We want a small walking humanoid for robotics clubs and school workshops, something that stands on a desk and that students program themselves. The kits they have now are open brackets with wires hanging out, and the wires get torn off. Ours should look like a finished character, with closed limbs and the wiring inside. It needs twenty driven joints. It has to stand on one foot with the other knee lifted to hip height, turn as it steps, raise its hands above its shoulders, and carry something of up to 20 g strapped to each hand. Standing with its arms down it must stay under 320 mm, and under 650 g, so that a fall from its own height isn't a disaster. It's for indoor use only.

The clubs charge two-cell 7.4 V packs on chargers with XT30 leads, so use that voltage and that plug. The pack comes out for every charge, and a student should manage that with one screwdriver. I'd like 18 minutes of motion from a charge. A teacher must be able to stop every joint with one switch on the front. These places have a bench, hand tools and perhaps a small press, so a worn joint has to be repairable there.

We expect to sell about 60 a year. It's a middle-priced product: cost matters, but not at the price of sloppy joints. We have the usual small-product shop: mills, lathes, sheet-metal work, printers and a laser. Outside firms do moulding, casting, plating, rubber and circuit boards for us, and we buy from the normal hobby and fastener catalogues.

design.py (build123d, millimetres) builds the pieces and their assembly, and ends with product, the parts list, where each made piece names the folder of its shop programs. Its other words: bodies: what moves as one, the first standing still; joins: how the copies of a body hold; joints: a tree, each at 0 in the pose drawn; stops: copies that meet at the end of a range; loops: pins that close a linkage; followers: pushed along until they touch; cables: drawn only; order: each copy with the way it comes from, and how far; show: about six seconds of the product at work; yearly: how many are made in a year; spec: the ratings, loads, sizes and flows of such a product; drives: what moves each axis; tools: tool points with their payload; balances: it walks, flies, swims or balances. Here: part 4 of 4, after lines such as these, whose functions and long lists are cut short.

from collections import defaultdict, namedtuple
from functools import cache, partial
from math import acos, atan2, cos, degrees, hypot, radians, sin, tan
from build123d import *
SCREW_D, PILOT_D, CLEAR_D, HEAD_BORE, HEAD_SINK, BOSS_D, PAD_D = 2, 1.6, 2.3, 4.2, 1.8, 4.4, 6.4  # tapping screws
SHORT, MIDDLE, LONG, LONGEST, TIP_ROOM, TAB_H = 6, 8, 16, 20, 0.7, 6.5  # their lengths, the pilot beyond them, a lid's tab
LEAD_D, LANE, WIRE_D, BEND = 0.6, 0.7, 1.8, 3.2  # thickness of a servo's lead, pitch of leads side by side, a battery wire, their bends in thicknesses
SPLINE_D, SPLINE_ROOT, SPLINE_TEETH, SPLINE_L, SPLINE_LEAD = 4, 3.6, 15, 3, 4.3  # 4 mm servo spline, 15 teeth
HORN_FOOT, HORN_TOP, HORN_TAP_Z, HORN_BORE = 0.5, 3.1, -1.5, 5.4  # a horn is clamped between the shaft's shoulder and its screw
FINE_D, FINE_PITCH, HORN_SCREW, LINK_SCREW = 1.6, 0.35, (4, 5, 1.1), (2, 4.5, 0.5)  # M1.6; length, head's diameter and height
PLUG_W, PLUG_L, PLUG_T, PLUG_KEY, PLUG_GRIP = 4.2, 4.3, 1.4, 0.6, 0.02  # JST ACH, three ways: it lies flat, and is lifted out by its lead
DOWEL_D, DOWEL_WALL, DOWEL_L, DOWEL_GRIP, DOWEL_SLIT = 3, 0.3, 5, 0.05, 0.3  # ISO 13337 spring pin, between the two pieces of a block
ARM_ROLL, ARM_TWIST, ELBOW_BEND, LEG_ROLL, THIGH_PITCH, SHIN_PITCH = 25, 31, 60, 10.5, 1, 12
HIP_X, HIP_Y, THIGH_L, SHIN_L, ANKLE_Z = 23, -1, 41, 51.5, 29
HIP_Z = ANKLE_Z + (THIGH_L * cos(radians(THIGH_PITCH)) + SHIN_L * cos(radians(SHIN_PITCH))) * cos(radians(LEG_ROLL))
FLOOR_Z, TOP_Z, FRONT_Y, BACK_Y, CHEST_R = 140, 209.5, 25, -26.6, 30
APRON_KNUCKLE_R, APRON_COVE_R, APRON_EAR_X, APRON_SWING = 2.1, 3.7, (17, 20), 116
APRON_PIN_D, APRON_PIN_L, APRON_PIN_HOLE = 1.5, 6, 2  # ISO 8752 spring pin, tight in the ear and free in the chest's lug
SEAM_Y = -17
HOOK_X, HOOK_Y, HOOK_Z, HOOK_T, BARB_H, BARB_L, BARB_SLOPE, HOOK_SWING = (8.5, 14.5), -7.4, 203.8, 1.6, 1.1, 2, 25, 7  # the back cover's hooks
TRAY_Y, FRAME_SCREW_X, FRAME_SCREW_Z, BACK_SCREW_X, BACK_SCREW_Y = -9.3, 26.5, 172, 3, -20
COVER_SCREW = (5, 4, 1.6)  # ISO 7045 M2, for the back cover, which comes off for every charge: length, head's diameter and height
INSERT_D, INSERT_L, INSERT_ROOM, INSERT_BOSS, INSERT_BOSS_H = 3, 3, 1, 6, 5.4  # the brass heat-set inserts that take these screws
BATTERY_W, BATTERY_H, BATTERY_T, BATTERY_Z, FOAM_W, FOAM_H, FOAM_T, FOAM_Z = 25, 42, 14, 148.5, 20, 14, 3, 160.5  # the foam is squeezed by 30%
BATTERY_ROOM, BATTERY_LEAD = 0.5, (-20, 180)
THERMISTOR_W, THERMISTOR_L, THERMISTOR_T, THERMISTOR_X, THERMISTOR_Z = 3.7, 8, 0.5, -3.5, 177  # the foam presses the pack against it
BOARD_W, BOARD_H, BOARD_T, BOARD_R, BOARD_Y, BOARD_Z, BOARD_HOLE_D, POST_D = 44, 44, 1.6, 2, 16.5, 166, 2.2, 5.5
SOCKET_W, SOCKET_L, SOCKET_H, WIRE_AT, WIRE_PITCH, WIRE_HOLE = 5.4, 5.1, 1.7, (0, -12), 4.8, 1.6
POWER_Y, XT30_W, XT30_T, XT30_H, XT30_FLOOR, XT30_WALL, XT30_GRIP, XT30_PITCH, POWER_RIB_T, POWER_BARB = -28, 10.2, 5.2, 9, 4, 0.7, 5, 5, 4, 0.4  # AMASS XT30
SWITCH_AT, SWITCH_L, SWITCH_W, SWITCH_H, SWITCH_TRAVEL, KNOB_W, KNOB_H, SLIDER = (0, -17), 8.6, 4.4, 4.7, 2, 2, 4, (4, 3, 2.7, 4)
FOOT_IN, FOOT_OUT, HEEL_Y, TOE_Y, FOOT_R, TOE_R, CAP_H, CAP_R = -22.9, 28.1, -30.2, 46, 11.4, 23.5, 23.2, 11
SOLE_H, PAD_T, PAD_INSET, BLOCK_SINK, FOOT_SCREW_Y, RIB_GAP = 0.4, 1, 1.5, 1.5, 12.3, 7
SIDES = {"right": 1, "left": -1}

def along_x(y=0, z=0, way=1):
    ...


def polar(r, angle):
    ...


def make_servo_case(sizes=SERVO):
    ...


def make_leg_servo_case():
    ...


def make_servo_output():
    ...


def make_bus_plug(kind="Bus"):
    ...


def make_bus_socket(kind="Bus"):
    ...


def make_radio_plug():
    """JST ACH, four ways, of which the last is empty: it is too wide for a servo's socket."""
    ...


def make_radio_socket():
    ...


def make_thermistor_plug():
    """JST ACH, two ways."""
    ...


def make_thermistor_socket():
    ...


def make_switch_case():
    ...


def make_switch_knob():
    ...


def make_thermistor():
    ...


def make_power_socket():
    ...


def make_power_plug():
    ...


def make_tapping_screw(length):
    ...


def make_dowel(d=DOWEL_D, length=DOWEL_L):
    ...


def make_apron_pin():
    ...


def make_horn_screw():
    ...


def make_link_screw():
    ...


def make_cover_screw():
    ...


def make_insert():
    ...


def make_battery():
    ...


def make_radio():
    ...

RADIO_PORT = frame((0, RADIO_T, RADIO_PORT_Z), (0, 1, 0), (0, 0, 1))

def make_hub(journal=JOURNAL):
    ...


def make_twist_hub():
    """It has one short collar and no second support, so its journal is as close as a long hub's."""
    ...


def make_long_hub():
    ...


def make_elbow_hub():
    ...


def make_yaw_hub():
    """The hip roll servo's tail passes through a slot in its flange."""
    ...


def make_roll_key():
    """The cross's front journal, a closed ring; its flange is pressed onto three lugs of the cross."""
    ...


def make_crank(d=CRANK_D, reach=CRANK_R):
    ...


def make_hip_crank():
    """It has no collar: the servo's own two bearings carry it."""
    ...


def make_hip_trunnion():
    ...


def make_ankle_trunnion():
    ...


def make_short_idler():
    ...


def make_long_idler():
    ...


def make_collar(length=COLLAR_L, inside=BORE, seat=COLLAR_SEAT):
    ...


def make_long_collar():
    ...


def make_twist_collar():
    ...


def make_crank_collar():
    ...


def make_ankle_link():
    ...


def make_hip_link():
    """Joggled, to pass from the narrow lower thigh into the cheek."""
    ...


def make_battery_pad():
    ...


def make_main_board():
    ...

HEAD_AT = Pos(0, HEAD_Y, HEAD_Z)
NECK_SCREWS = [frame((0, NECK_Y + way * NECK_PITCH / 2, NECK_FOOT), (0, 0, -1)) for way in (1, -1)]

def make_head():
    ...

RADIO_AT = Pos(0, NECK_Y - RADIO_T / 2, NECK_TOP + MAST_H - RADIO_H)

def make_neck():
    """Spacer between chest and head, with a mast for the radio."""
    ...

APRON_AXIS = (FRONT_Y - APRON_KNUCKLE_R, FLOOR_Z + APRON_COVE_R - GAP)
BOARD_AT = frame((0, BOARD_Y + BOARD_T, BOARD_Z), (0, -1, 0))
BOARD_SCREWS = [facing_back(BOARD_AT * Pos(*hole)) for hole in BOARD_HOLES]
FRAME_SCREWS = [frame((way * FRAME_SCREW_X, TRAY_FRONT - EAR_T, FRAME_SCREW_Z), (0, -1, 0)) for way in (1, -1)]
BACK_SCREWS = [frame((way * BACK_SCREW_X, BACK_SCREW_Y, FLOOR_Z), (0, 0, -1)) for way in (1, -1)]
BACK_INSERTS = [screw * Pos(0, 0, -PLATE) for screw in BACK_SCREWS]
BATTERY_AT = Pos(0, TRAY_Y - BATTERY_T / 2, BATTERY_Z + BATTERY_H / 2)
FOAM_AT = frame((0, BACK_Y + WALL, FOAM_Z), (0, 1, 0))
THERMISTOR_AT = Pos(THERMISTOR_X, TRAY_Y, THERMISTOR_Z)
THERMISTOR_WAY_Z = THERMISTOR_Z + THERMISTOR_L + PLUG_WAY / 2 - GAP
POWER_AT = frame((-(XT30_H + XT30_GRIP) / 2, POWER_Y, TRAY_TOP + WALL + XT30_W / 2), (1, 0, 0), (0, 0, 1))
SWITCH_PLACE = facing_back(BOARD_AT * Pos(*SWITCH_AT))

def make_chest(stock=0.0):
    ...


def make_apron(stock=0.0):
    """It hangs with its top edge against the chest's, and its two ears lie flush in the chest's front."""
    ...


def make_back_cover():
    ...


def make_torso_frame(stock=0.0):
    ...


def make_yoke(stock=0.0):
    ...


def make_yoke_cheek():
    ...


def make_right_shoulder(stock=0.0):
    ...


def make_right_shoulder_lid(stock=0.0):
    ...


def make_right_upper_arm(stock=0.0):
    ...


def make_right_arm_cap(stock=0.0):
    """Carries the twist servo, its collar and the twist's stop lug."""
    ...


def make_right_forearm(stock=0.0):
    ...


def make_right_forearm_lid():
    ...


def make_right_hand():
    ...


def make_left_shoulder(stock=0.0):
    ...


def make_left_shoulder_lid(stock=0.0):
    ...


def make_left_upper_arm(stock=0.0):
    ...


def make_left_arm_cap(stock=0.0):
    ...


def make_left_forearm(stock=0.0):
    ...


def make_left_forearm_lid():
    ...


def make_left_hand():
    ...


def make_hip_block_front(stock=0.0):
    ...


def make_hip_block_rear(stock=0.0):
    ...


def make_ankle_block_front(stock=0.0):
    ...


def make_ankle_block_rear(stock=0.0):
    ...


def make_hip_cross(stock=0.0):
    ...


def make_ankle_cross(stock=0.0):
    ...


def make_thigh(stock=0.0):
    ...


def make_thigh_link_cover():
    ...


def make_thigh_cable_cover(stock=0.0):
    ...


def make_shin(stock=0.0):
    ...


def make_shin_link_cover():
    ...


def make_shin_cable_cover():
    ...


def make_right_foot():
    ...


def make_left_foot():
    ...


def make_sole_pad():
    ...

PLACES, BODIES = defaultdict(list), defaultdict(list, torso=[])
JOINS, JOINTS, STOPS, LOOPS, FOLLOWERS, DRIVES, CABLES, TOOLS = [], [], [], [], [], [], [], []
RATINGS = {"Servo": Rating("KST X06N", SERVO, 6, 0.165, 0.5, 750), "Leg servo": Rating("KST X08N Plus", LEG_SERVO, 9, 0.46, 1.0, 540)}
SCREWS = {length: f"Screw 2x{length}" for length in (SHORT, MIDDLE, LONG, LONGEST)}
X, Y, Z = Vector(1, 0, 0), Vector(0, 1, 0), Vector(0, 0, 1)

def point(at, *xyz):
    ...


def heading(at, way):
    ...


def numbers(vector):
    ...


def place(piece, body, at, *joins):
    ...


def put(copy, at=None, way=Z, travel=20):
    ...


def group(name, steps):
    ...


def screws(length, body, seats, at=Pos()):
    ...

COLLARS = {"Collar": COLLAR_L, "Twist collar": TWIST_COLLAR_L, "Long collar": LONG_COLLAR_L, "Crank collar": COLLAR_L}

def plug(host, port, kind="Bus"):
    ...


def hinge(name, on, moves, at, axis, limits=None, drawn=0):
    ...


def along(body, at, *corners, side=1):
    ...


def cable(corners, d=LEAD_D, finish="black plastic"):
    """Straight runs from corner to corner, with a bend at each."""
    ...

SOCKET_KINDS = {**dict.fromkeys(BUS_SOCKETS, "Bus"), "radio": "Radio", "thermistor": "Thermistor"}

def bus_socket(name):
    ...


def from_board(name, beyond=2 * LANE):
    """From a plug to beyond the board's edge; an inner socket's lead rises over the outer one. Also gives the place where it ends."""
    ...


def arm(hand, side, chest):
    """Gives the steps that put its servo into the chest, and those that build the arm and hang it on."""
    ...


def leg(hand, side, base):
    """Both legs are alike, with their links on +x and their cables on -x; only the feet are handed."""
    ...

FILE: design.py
def robot():
    here = Pos()
    base, chest, cover, neck = (place(piece, "torso", here) for piece in ("Torso frame", "Chest", "Back cover", "Neck"))
    head = place("Head", "torso", HEAD_AT)
    radio, board = place("Radio", "torso", RADIO_AT, (neck, "glue")), place("Main board", "torso", BOARD_AT)
    power = place("Power socket", "torso", POWER_AT, (base, "snap"))
    thermistor = place("Thermistor", "torso", THERMISTOR_AT, (base, "glue"))
    battery, foam = place("Battery", "torso", BATTERY_AT), place("Battery pad", "torso", FOAM_AT, (cover, "glue"))
    switch = [place("Switch knob", "switch knob", SWITCH_PLACE * Pos(SWITCH_TRAVEL / 2, 0)), place("Switch case", "torso", SWITCH_PLACE, (board, "solder"))]
    JOINTS.append({"name": "main switch", "type": "slide", "on": "torso", "moves": "switch knob", "at": numbers(point(SWITCH_PLACE, 0, 0, SLIDER[3])),
                   "axis": numbers(heading(SWITCH_PLACE, X)), "range": [-SWITCH_TRAVEL, 0], "holds_by": switch})
    STOPS.extend({"joint": "main switch", "at": end, "between": switch} for end in (-SWITCH_TRAVEL, 0))
    sockets = [place(f"{kind} socket", "torso", bus_socket(name), (board, "solder")) for name, kind in SOCKET_KINDS.items()]
    plugs = [plug(socket, bus_socket(name) * Pos(0, 0, SOCKET_H), kind) for (name, kind), socket in zip(SOCKET_KINDS.items(), sockets)]
    start, edge = from_board("radio")
    port, loop_z = point(RADIO_AT * RADIO_PORT, -PLUG_L / 2, 0, -PLUG_T / 2), FRAME_SCREW_Z + 5
    cable(start + along("torso", here, (0, BOARD_Y - 4, edge.Z), (0, BOARD_Y - 4, loop_z), (0, port.Y, loop_z), port))
    start, edge = from_board("thermistor")
    film = point(THERMISTOR_AT, 0, LEAD_D / 2, THERMISTOR_L)
    cable(start + along("torso", here, (0, BOARD_Y - 2, edge.Z), (film.X, 0, THERMISTOR_WAY_Z), (film.X, film.Y, THERMISTOR_WAY_Z), film))
    tray_x, (lead_y, lead_z), turn = BATTERY_W / 2, BATTERY_LEAD, BEND * WIRE_D + 0.1
    for way, colour in ((1, "red plastic"), (-1, "black plastic")):
        z, tip, pad = POWER_AT.position.Z + way * XT30_PITCH / 2, XT30_H + XT30_GRIP, BOARD_AT * Pos(*WIRE_AT, BOARD_T) * Pos(-way * WIRE_PITCH / 2, 0)
        out, low = tray_x + turn + (1 + way), lead_z - way * WIRE_D
        cable(along("torso", here, (tray_x, lead_y, low), (out, lead_y, low), (out, POWER_Y, z), (tip / 2, POWER_Y, z)), WIRE_D, colour)
        cable(along("torso", here, (-tip / 2, POWER_Y, z), (-out, POWER_Y, z), (-out, POWER_Y + 6, low - 1), (-out, 3, low - 1))
              + along("torso", pad, (0, 0, 8), (0, 0, 0)), WIRE_D, colour)

    legs = [step for hand, side in SIDES.items() for step in leg(hand, side, base)]
    arms = [arm(hand, side, chest) for hand, side in SIDES.items()]
    apron, pin_places = place("Apron", "apron", here), [along_x(*APRON_AXIS, way) * Pos(0, 0, APRON_EAR_X[1] - APRON_PIN_L / 2) for way in (1, -1)]
    pins = [put(place("Apron pin", "apron", at, (apron, "press")), at, -Z, APRON_PIN_L + 1) for at in pin_places]
    hinge("apron", "torso", "apron", along_x(*APRON_AXIS), Z, (0, APRON_SWING))
    STOPS.extend({"joint": "apron", "at": end, "between": [apron, chest]} for end in (0, APRON_SWING))
    lifters = [copy for hand in SIDES for link in ("thigh", "shin") for copy in BODIES[f"{hand} {link}"] if copy.startswith(link.capitalize())]
    FOLLOWERS.append({"joint": "apron", "between": [apron, *lifters], "toward": -1})  # its weight lays it on whichever leg is higher
    return [
        put(base), put(thermistor, here, -Y), *legs,
        group("board", [put(board), put(switch, SWITCH_PLACE), put(sockets, here, Y)]), put("@board", here, Y), *screws(SHORT, "torso", BOARD_SCREWS),
        group("chest", [
            put(chest), put(apron, here, -Z, 10), *pins,
            group("head", [put(head), group("neck", [put(neck), put(radio, here, Y), put(plug(radio, RADIO_AT * RADIO_PORT), here, Y, 4)]), put("@neck", here, -Z, 30)]),
            put("@head", here), *screws(LONG, "torso", NECK_SCREWS),
            *(step for in_chest, _ in arms for step in in_chest), *(step for _, hung_on in arms for step in hung_on)]),
        put(plugs, here, Y, 4), put("@chest", here, Y, 70), *screws(MIDDLE, "torso", FRAME_SCREWS),
        put(battery, here, -Y), put(power, here, -Y), put(place("Power plug", "torso", POWER_AT, (power, "press")), POWER_AT, Z, 8),
        group("back", [put(cover), *(put(place("Insert", "torso", at, (cover, "press")), at) for at in BACK_INSERTS), put(foam, FOAM_AT)]),
        {**put("@back", here, -Y, 30), "turn": {"at": [0, SEAM_Y, TOP_Z], "axis": [1, 0, 0], "angle": -HOOK_SWING}},
        *(put(place("Cover screw", "torso", at), at) for at in BACK_SCREWS)]


def both(**moves):
    return {f"{hand} {joint.replace('_', ' ')}": angle for hand in SIDES for joint, angle in moves.items()}


def one(hand, **moves):
    return {f"{hand} {joint.replace('_', ' ')}": angle for joint, angle in moves.items()}


LEG_DROP = HIP_Z - ANKLE_Z
LEG_OUT, LEG_AHEAD = LEG_DROP * tan(radians(LEG_ROLL)), THIGH_L * sin(radians(THIGH_PITCH)) - SHIN_L * sin(radians(SHIN_PITCH))
SWAY_OUT, SWAY_BACK, SWAY_DOWN, SWAY_LEAN, SWAY_TILT = 19, 5, 11.5, 10, 8  # how the hip moves over one foot, and the other tips onto its inner edge
STEP_IN, STEP_AHEAD, STEP_UP, STEP_LEAN, STEP_TURN = 9, 7, 7, 3, -14  # how the other foot is lifted
HIGH_KNEE = {"hip_pitch": 88 - THIGH_PITCH, "knee": 90 - THIGH_PITCH - SHIN_PITCH, "ankle_pitch": -SHIN_PITCH}

def leg_to(hand, out, ahead, down, lean, tilt=0):
    """The moves that put the ankle so far from its hip, with the sole at that tilt, while the torso leans to that side."""
    reach, roll, slant = hypot(out, ahead, down), degrees(atan2(out, down)), degrees(atan2(ahead, hypot(out, down)))
    corner = lambda near, far: degrees(acos((near ** 2 + reach ** 2 - far ** 2) / (2 * near * reach)))
    hip, ankle = corner(THIGH_L, SHIN_L) + slant, corner(SHIN_L, THIGH_L) - slant
    moves = one(hand, hip_roll=roll + lean - LEG_ROLL, hip_pitch=hip - THIGH_PITCH, knee=hip + ankle - THIGH_PITCH - SHIN_PITCH,
                ankle_pitch=ankle - SHIN_PITCH, ankle_roll=roll - tilt - LEG_ROLL)
    return {joint: round(angle, 1) + 0 for joint, angle in moves.items()}


def step_on(stance, swing):
    """Sways over one foot with both feet in their places, lifts the other, raises that knee to the hip, turns the foot, sets it down and sways back."""
    def pose(sway, lift=0):
        out, ahead, down, lean = LEG_OUT - sway * SWAY_OUT, LEG_AHEAD + sway * SWAY_BACK, LEG_DROP - sway * SWAY_DOWN, sway * SWAY_LEAN + lift * STEP_LEAN
        apart, rise = polar(2 * HIP_X, lean)
        over_edge = Vector(-FOOT_IN - PAD_INSET, 0, -ANKLE_Z)
        tipped = over_edge.rotate(Axis.Y, sway * SWAY_TILT) - over_edge
        other = Vector(2 * (HIP_X + LEG_OUT) - out - apart, ahead, down + rise) + tipped + Vector(-STEP_IN, STEP_AHEAD, -STEP_UP) * lift
        return {**leg_to(stance, out, ahead, down, lean), **leg_to(swing, *other, -lean, (sway - lift / 2) * SWAY_TILT),
                **one(stance, shoulder_roll=60 * sway, elbow=-55 * sway), **one(swing, shoulder_pitch=65 * sway, shoulder_roll=-15 * sway, arm_twist=25 * sway)}
    swaying = lambda *shares: [{"move": pose(sway), "seconds": 0.2, "steady": True} for sway in shares]
    lifted = [(pose(1, 1), 0.2), (one(swing, **HIGH_KNEE), 0.4), (pose(1, 1), 0.4), (one(swing, hip_yaw=STEP_TURN), 0.2), (one(swing, hip_yaw=0), 0.2), (pose(1), 0.2)]
    return [*swaying(0.3, 0.75, 1), *({"move": move, "seconds": seconds} for move, seconds in lifted), *swaying(0.75, 0.3, 0)]


def thread(d, pitch, at, depth, male=False):
    return {"male": male, "d": d, "pitch": pitch, "from": numbers(at.position), "to": numbers(point(at, 0, 0, -depth))}


def fine_screw(name, sizes, grams):
    return {"bought": f"{name} M{FINE_D}x{sizes[0]}, head {sizes[1]} x {sizes[2]}", "material": "steel C45", "finish": "zinc steel", "grams": grams,
            "threads": [thread(FINE_D, FINE_PITCH, Pos(), sizes[0], male=True)]}


def folder(name):
    return name.lower().replace(" ", "_")


ORDER = robot()
PRINTED = ["Head", "Neck", "Chest", "Apron", "Back cover", "Torso frame", "Yoke", "Yoke cheek",
           *(f"{hand} {part}" for hand in ("Right", "Left") for part in ("shoulder", "shoulder lid", "upper arm", "arm cap", "forearm", "forearm lid", "hand", "foot")),
           "Hip block front", "Hip block rear", "Hip cross", "Thigh", "Thigh link cover", "Thigh cable cover",
           "Shin", "Shin link cover", "Shin cable cover", "Ankle cross", "Ankle block front", "Ankle block rear"]
MADE = [(PRINTED, "PA12", "grey plastic"),
        (["Hub", "Twist hub", "Long hub", "Yaw hub", "Elbow hub", "Roll key"], "aluminium 7075-T6", "aluminium"),
        (["Crank", "Hip crank", "Hip trunnion", "Ankle trunnion"], "stainless steel 303", "stainless steel"),
        (["Short idler", "Long idler"], "PA12", "grey plastic"),
        (list(COLLARS), "acetal (POM)", "grey plastic"), (["Hip link", "Ankle link"], "phosphor bronze", "bronze"),
        (["Sole pad"], "rubber", "dark grey rubber"), (["Battery pad"], "foam", "black foam"), (["Main board"], "FR4", "green plastic")]
SERVOS = {kind: f"{rating.model} servo 7.4 V {rating.amps} A, {rating.stall} N m, without lugs, with a three-wire lead" for kind, rating in RATINGS.items()}
OUTPUT_GRAMS = 0.5
SWITCH = "C&K OS102011MS2Q slide switch with detent, 12 V 0.1 A"

product = {
    "name": "Robot",
    "yearly": 60,
    "pieces": {
        **{name: {"folder": folder(name), "material": material, "finish": finish} for names, material, finish in MADE for name in names},
        **{kind + " case": {"bought": name, "material": "aluminium 6061-T6", "finish": "black paint", "grams": RATINGS[kind].grams - OUTPUT_GRAMS} for kind, name in SERVOS.items()},
        **{kind + " output": {"bought": name, "material": "steel C45", "finish": "steel", "grams": OUTPUT_GRAMS,
                              "threads": [thread(FINE_D, FINE_PITCH, Pos(0, 0, SPLINE_L), SPLINE_L - HORN_TAP_Z)]} for kind, name in SERVOS.items()},
        "Bus plug": {"bought": "JST ACHR-03V-S keyed 3-way plug, 1.2 mm pitch, 2 A", "material": "PA6", "finish": "white plastic", "grams": 0.05},
        "Bus socket": {"bought": "JST BM03B-ACHSS keyed 3-way board socket, 1.2 mm pitch, 2 A", "material": "PA6", "finish": "white plastic", "grams": 0.1},
        "Radio plug": {"bought": "JST ACHR-04V-A-S keyed 4-way plug, 1.2 mm pitch, 2 A", "material": "PA6", "finish": "white plastic", "grams": 0.06},
        "Radio socket": {"bought": "JST BM04B-ACHSS-A keyed 4-way board socket, 1.2 mm pitch, 2 A", "material": "PA6", "finish": "white plastic", "grams": 0.12},
        "Thermistor plug": {"bought": "JST ACHR-02V-S keyed 2-way plug, 1.2 mm pitch, 2 A", "material": "PA6", "finish": "white plastic", "grams": 0.04},
        "Thermistor socket": {"bought": "JST BM02B-ACHSS keyed 2-way board socket, 1.2 mm pitch, 2 A", "material": "PA6", "finish": "white plastic", "grams": 0.08},
        "Switch case": {"bought": SWITCH, "material": "PA6", "finish": "steel", "grams": 0.4},
        "Switch knob": {"bought": SWITCH, "material": "PA6", "finish": "black plastic", "grams": 0.05},
        "Thermistor": {"bought": "film thermistor NTC 10 k, 0.5 mm thick", "material": "PET", "finish": "yellow plastic", "grams": 0.05},
        "Power socket": {"bought": "AMASS XT30U-M lead connector 15 A", "material": "PA6", "finish": "yellow plastic", "grams": 0.8},
        "Power plug": {"bought": "AMASS XT30U-F lead connector 15 A", "material": "PA6", "finish": "yellow plastic", "grams": 0.9},
        "Battery": {"bought": "lithium polymer pack 2S 7.4 V 450 mAh 45C with protection board and balancer", "material": "PET", "finish": "blue plastic", "grams": 28},
        "Radio": {"bought": "2.4 GHz serial receiver module 3.3 V 0.1 W", "material": "FR4", "finish": "black plastic", "grams": 1},
        "Horn screw": fine_screw("DIN 921 large pan head screw", HORN_SCREW, 0.2),
        "Link screw": fine_screw("wafer head screw", LINK_SCREW, 0.08),
        "Apron pin": {"bought": f"ISO 8752 spring pin {APRON_PIN_D}x{APRON_PIN_L}", "material": "spring steel", "finish": "blackened steel", "grams": 0.05},
        "Dowel": {"bought": f"ISO 13337 light spring pin {DOWEL_D}x{DOWEL_L}", "material": "spring steel", "finish": "blackened steel", "grams": 0.1},
        "Insert": {"bought": f"INSERT M{SCREW_D}x{INSERT_L}"},
        "Cover screw": {"bought": f"ISO7045 M{SCREW_D}x{COVER_SCREW[0]}"},
        **{name: {"bought": f"TAPPING {SCREW_D}x{length}"} for length, name in SCREWS.items()},
    },
    "bodies": dict(BODIES),
    # Servos, collars, hubs, trunnions, idlers, keys and dowels are pressed into machined seats; the hip pitch collars, whose seats go through,
    # are set by a stepped mandrel. The thigh's cable cover is centred on a mandrel in its collar before its screws are tightened.
    # A roll servo finds its place from the cross's journals, and then the block's screws draw its two pieces shut on the servo's top and base.
    # The knee comes apart with the shin's covers off: an M8x1 screw and a sleeve on the shin's ring draw the hub, and two claws the idler.
    # The same screw pushes the shoulder roll's hub out of the yoke, and the elbow's out of the forearm, through the holes over them.
    # The back cover's two inserts are pressed in hot, flush with their boss.
    # Horn screws and link screws go in with thread lock, and the links' pins with grease.
    "joins": JOINS,
    # In mixed poses the controller also keeps one link clear of another.
    "joints": JOINTS,
    "stops": STOPS,
    "loops": LOOPS,
    "followers": FOLLOWERS,
    # On one leg the hip roll and the knee hold up to 0.11 N m, against ratings of 0.14 and 0.15; a straight leg, held level, asks 0.08 of the hip pitch's 0.115.
    "drives": DRIVES,
    "tools": TOOLS,
    "balances": True,
    # Battery rail: 7.4 V, 450 mAh, 20 A; the pack's XT30 in the hump, two AWG 20 wires to the main board, and a 15 A fuse. Its socket lifts out with the board.
    # Logic rail: 3.3 V, 50 mA, from the main switch and the board's regulator, for the controller, the inertial sensor and the radio.
    # Servo rail: 7.4 V behind a transistor that the controller holds on; ten servos stall at 1 A and ten at 0.5 A, 15 A in all.
    # The main switch on the belly is the stop: without the logic rail the transistor shuts, and cuts every drive.
    # The controller reads the pack's voltage and its thermistor, and lets go of the rail when the pack is flat or too warm.
    # The pack is unplugged and taken out to be charged; it lies behind the back cover's two screws.
    # Each servo holds its own driver and potentiometer, and has no brake. Its own lead (ground, 7.4 V, pulse; AWG 30) is cut or spliced to length, and
    # ends in a plug of 2 A on the board's front, with a resettable fuse of 1.1 A and a pulse output of the controller for each socket.
    # Two more leads go to the radio (ground, 3.3 V, data) and to the thermistor. On the board they end in plugs of four and of two ways, so that
    # neither can change places with a servo's. With the chest slid forward, all 22 plugs lie open to the fingers.
    # Each lead is 1.8 wide and 50 longer than its way, with the slack inside the torso or the shin; it is drawn round and without that slack
    "cables": CABLES,
    # Each lead is threaded, plug first, through its idlers, bores and slots as its limb is built; the order shows only the plugs
    "order": ORDER,
    "show": [
        *step_on("left", "right"),
        *step_on("right", "left"),
        {"move": both(shoulder_pitch=135, arm_twist=-60, elbow=-50), "seconds": 0.6},  # both arms up
        {"move": both(shoulder_pitch=0, shoulder_roll=55, arm_twist=-85, elbow=45), "seconds": 0.6},
        {"move": both(shoulder_roll=0, arm_twist=0, elbow=0), "seconds": 0.4},
    ],
    "spec": {"grams": 500, "volts": 7.4, "run_hours": 0.3},
}

if __name__ == "__main__":
    assembly = Compound(children=[
        *[at * make_head() for at in PLACES["Head"]],  # Head
        *[at * make_neck() for at in PLACES["Neck"]],  # Neck
        *[at * make_radio() for at in PLACES["Radio"]],  # Radio
        *[at * make_chest() for at in PLACES["Chest"]],  # Chest
        *[at * make_apron() for at in PLACES["Apron"]],  # Apron
        *[at * make_apron_pin() for at in PLACES["Apron pin"]],  # Apron pin
        *[at * make_back_cover() for at in PLACES["Back cover"]],  # Back cover
        *[at * make_torso_frame() for at in PLACES["Torso frame"]],  # Torso frame
        *[at * make_battery() for at in PLACES["Battery"]],  # Battery
        *[at * make_battery_pad() for at in PLACES["Battery pad"]],  # Battery pad
        *[at * make_main_board() for at in PLACES["Main board"]],  # Main board
        *[at * make_power_socket() for at in PLACES["Power socket"]],  # Power socket
        *[at * make_power_plug() for at in PLACES["Power plug"]],  # Power plug
        *[at * make_bus_socket() for at in PLACES["Bus socket"]],  # Bus socket
        *[at * make_radio_socket() for at in PLACES["Radio socket"]],  # Radio socket
        *[at * make_thermistor_socket() for at in PLACES["Thermistor socket"]],  # Thermistor socket
        *[at * make_switch_case() for at in PLACES["Switch case"]],  # Switch case
        *[at * make_switch_knob() for at in PLACES["Switch knob"]],  # Switch knob
        *[at * make_thermistor() for at in PLACES["Thermistor"]],  # Thermistor
        *[at * make_yoke() for at in PLACES["Yoke"]],  # Yoke
        *[at * make_yoke_cheek() for at in PLACES["Yoke cheek"]],  # Yoke cheek
        *[at * make_right_shoulder() for at in PLACES["Right shoulder"]],  # Right shoulder
        *[at * make_left_shoulder() for at in PLACES["Left shoulder"]],  # Left shoulder
        *[at * make_right_shoulder_lid() for at in PLACES["Right shoulder lid"]],  # Right shoulder lid
        *[at * make_left_shoulder_lid() for at in PLACES["Left shoulder lid"]],  # Left shoulder lid
        *[at * make_right_upper_arm() for at in PLACES["Right upper arm"]],  # Right upper arm
        *[at * make_left_upper_arm() for at in PLACES["Left upper arm"]],  # Left upper arm
        *[at * make_right_arm_cap() for at in PLACES["Right arm cap"]],  # Right arm cap
        *[at * make_left_arm_cap() for at in PLACES["Left arm cap"]],  # Left arm cap
        *[at * make_right_forearm() for at in PLACES["Right forearm"]],  # Right forearm
        *[at * make_left_forearm() for at in PLACES["Left forearm"]],  # Left forearm
        *[at * make_right_forearm_lid() for at in PLACES["Right forearm lid"]],  # Right forearm lid
        *[at * make_left_forearm_lid() for at in PLACES["Left forearm lid"]],  # Left forearm lid
        *[at * make_right_hand() for at in PLACES["Right hand"]],  # Right hand
        *[at * make_left_hand() for at in PLACES["Left hand"]],  # Left hand
        *[at * make_hip_block_front() for at in PLACES["Hip block front"]],  # Hip block front
        *[at * make_hip_block_rear() for at in PLACES["Hip block rear"]],  # Hip block rear
        *[at * make_hip_cross() for at in PLACES["Hip cross"]],  # Hip cross
        *[at * make_thigh() for at in PLACES["Thigh"]],  # Thigh
        *[at * make_thigh_link_cover() for at in PLACES["Thigh link cover"]],  # Thigh link cover
        *[at * make_thigh_cable_cover() for at in PLACES["Thigh cable cover"]],  # Thigh cable cover
        *[at * make_shin() for at in PLACES["Shin"]],  # Shin
        *[at * make_shin_link_cover() for at in PLACES["Shin link cover"]],  # Shin link cover
        *[at * make_shin_cable_cover() for at in PLACES["Shin cable cover"]],  # Shin cable cover
        *[at * make_ankle_cross() for at in PLACES["Ankle cross"]],  # Ankle cross
        *[at * make_ankle_block_front() for at in PLACES["Ankle block front"]],  # Ankle block front
        *[at * make_ankle_block_rear() for at in PLACES["Ankle block rear"]],  # Ankle block rear
        *[at * make_right_foot() for at in PLACES["Right foot"]],  # Right foot
        *[at * make_left_foot() for at in PLACES["Left foot"]],  # Left foot
        *[at * make_sole_pad() for at in PLACES["Sole pad"]],  # Sole pad
        *[at * make_servo_case() for at in PLACES["Servo case"]],  # Servo case
        *[at * make_servo_output() for at in PLACES["Servo output"]],  # Servo output
        *[at * make_leg_servo_case() for at in PLACES["Leg servo case"]],  # Leg servo case
        *[at * make_servo_output() for at in PLACES["Leg servo output"]],  # Leg servo output
        *[at * make_bus_plug() for at in PLACES["Bus plug"]],  # Bus plug
        *[at * make_radio_plug() for at in PLACES["Radio plug"]],  # Radio plug
        *[at * make_thermistor_plug() for at in PLACES["Thermistor plug"]],  # Thermistor plug
        *[at * make_hub() for at in PLACES["Hub"]],  # Hub
        *[at * make_twist_hub() for at in PLACES["Twist hub"]],  # Twist hub
        *[at * make_long_hub() for at in PLACES["Long hub"]],  # Long hub
        *[at * make_yaw_hub() for at in PLACES["Yaw hub"]],  # Yaw hub
        *[at * make_elbow_hub() for at in PLACES["Elbow hub"]],  # Elbow hub
        *[at * make_roll_key() for at in PLACES["Roll key"]],  # Roll key
        *[at * make_crank() for at in PLACES["Crank"]],  # Crank
        *[at * make_hip_crank() for at in PLACES["Hip crank"]],  # Hip crank
        *[at * make_hip_trunnion() for at in PLACES["Hip trunnion"]],  # Hip trunnion
        *[at * make_ankle_trunnion() for at in PLACES["Ankle trunnion"]],  # Ankle trunnion
        *[at * make_short_idler() for at in PLACES["Short idler"]],  # Short idler
        *[at * make_long_idler() for at in PLACES["Long idler"]],  # Long idler
        *[at * make_collar() for at in PLACES["Collar"]],  # Collar
        *[at * make_twist_collar() for at in PLACES["Twist collar"]],  # Twist collar
        *[at * make_long_collar() for at in PLACES["Long collar"]],  # Long collar
        *[at * make_crank_collar() for at in PLACES["Crank collar"]],  # Crank collar
        *[at * make_hip_link() for at in PLACES["Hip link"]],  # Hip link
        *[at * make_ankle_link() for at in PLACES["Ankle link"]],  # Ankle link
        *[at * make_horn_screw() for at in PLACES["Horn screw"]],  # Horn screw
        *[at * make_link_screw() for at in PLACES["Link screw"]],  # Link screw
        *[at * make_dowel() for at in PLACES["Dowel"]],  # Dowel
        *[at * make_insert() for at in PLACES["Insert"]],  # Insert
        *[at * make_cover_screw() for at in PLACES["Cover screw"]],  # Cover screw
        *[at * make_tapping_screw(SHORT) for at in PLACES["Screw 2x6"]],  # Screw 2x6
        *[at * make_tapping_screw(MIDDLE) for at in PLACES["Screw 2x8"]],  # Screw 2x8
        *[at * make_tapping_screw(LONG) for at in PLACES["Screw 2x16"]],  # Screw 2x16
        *[at * make_tapping_screw(LONGEST) for at in PLACES["Screw 2x20"]],  # Screw 2x20
    ])
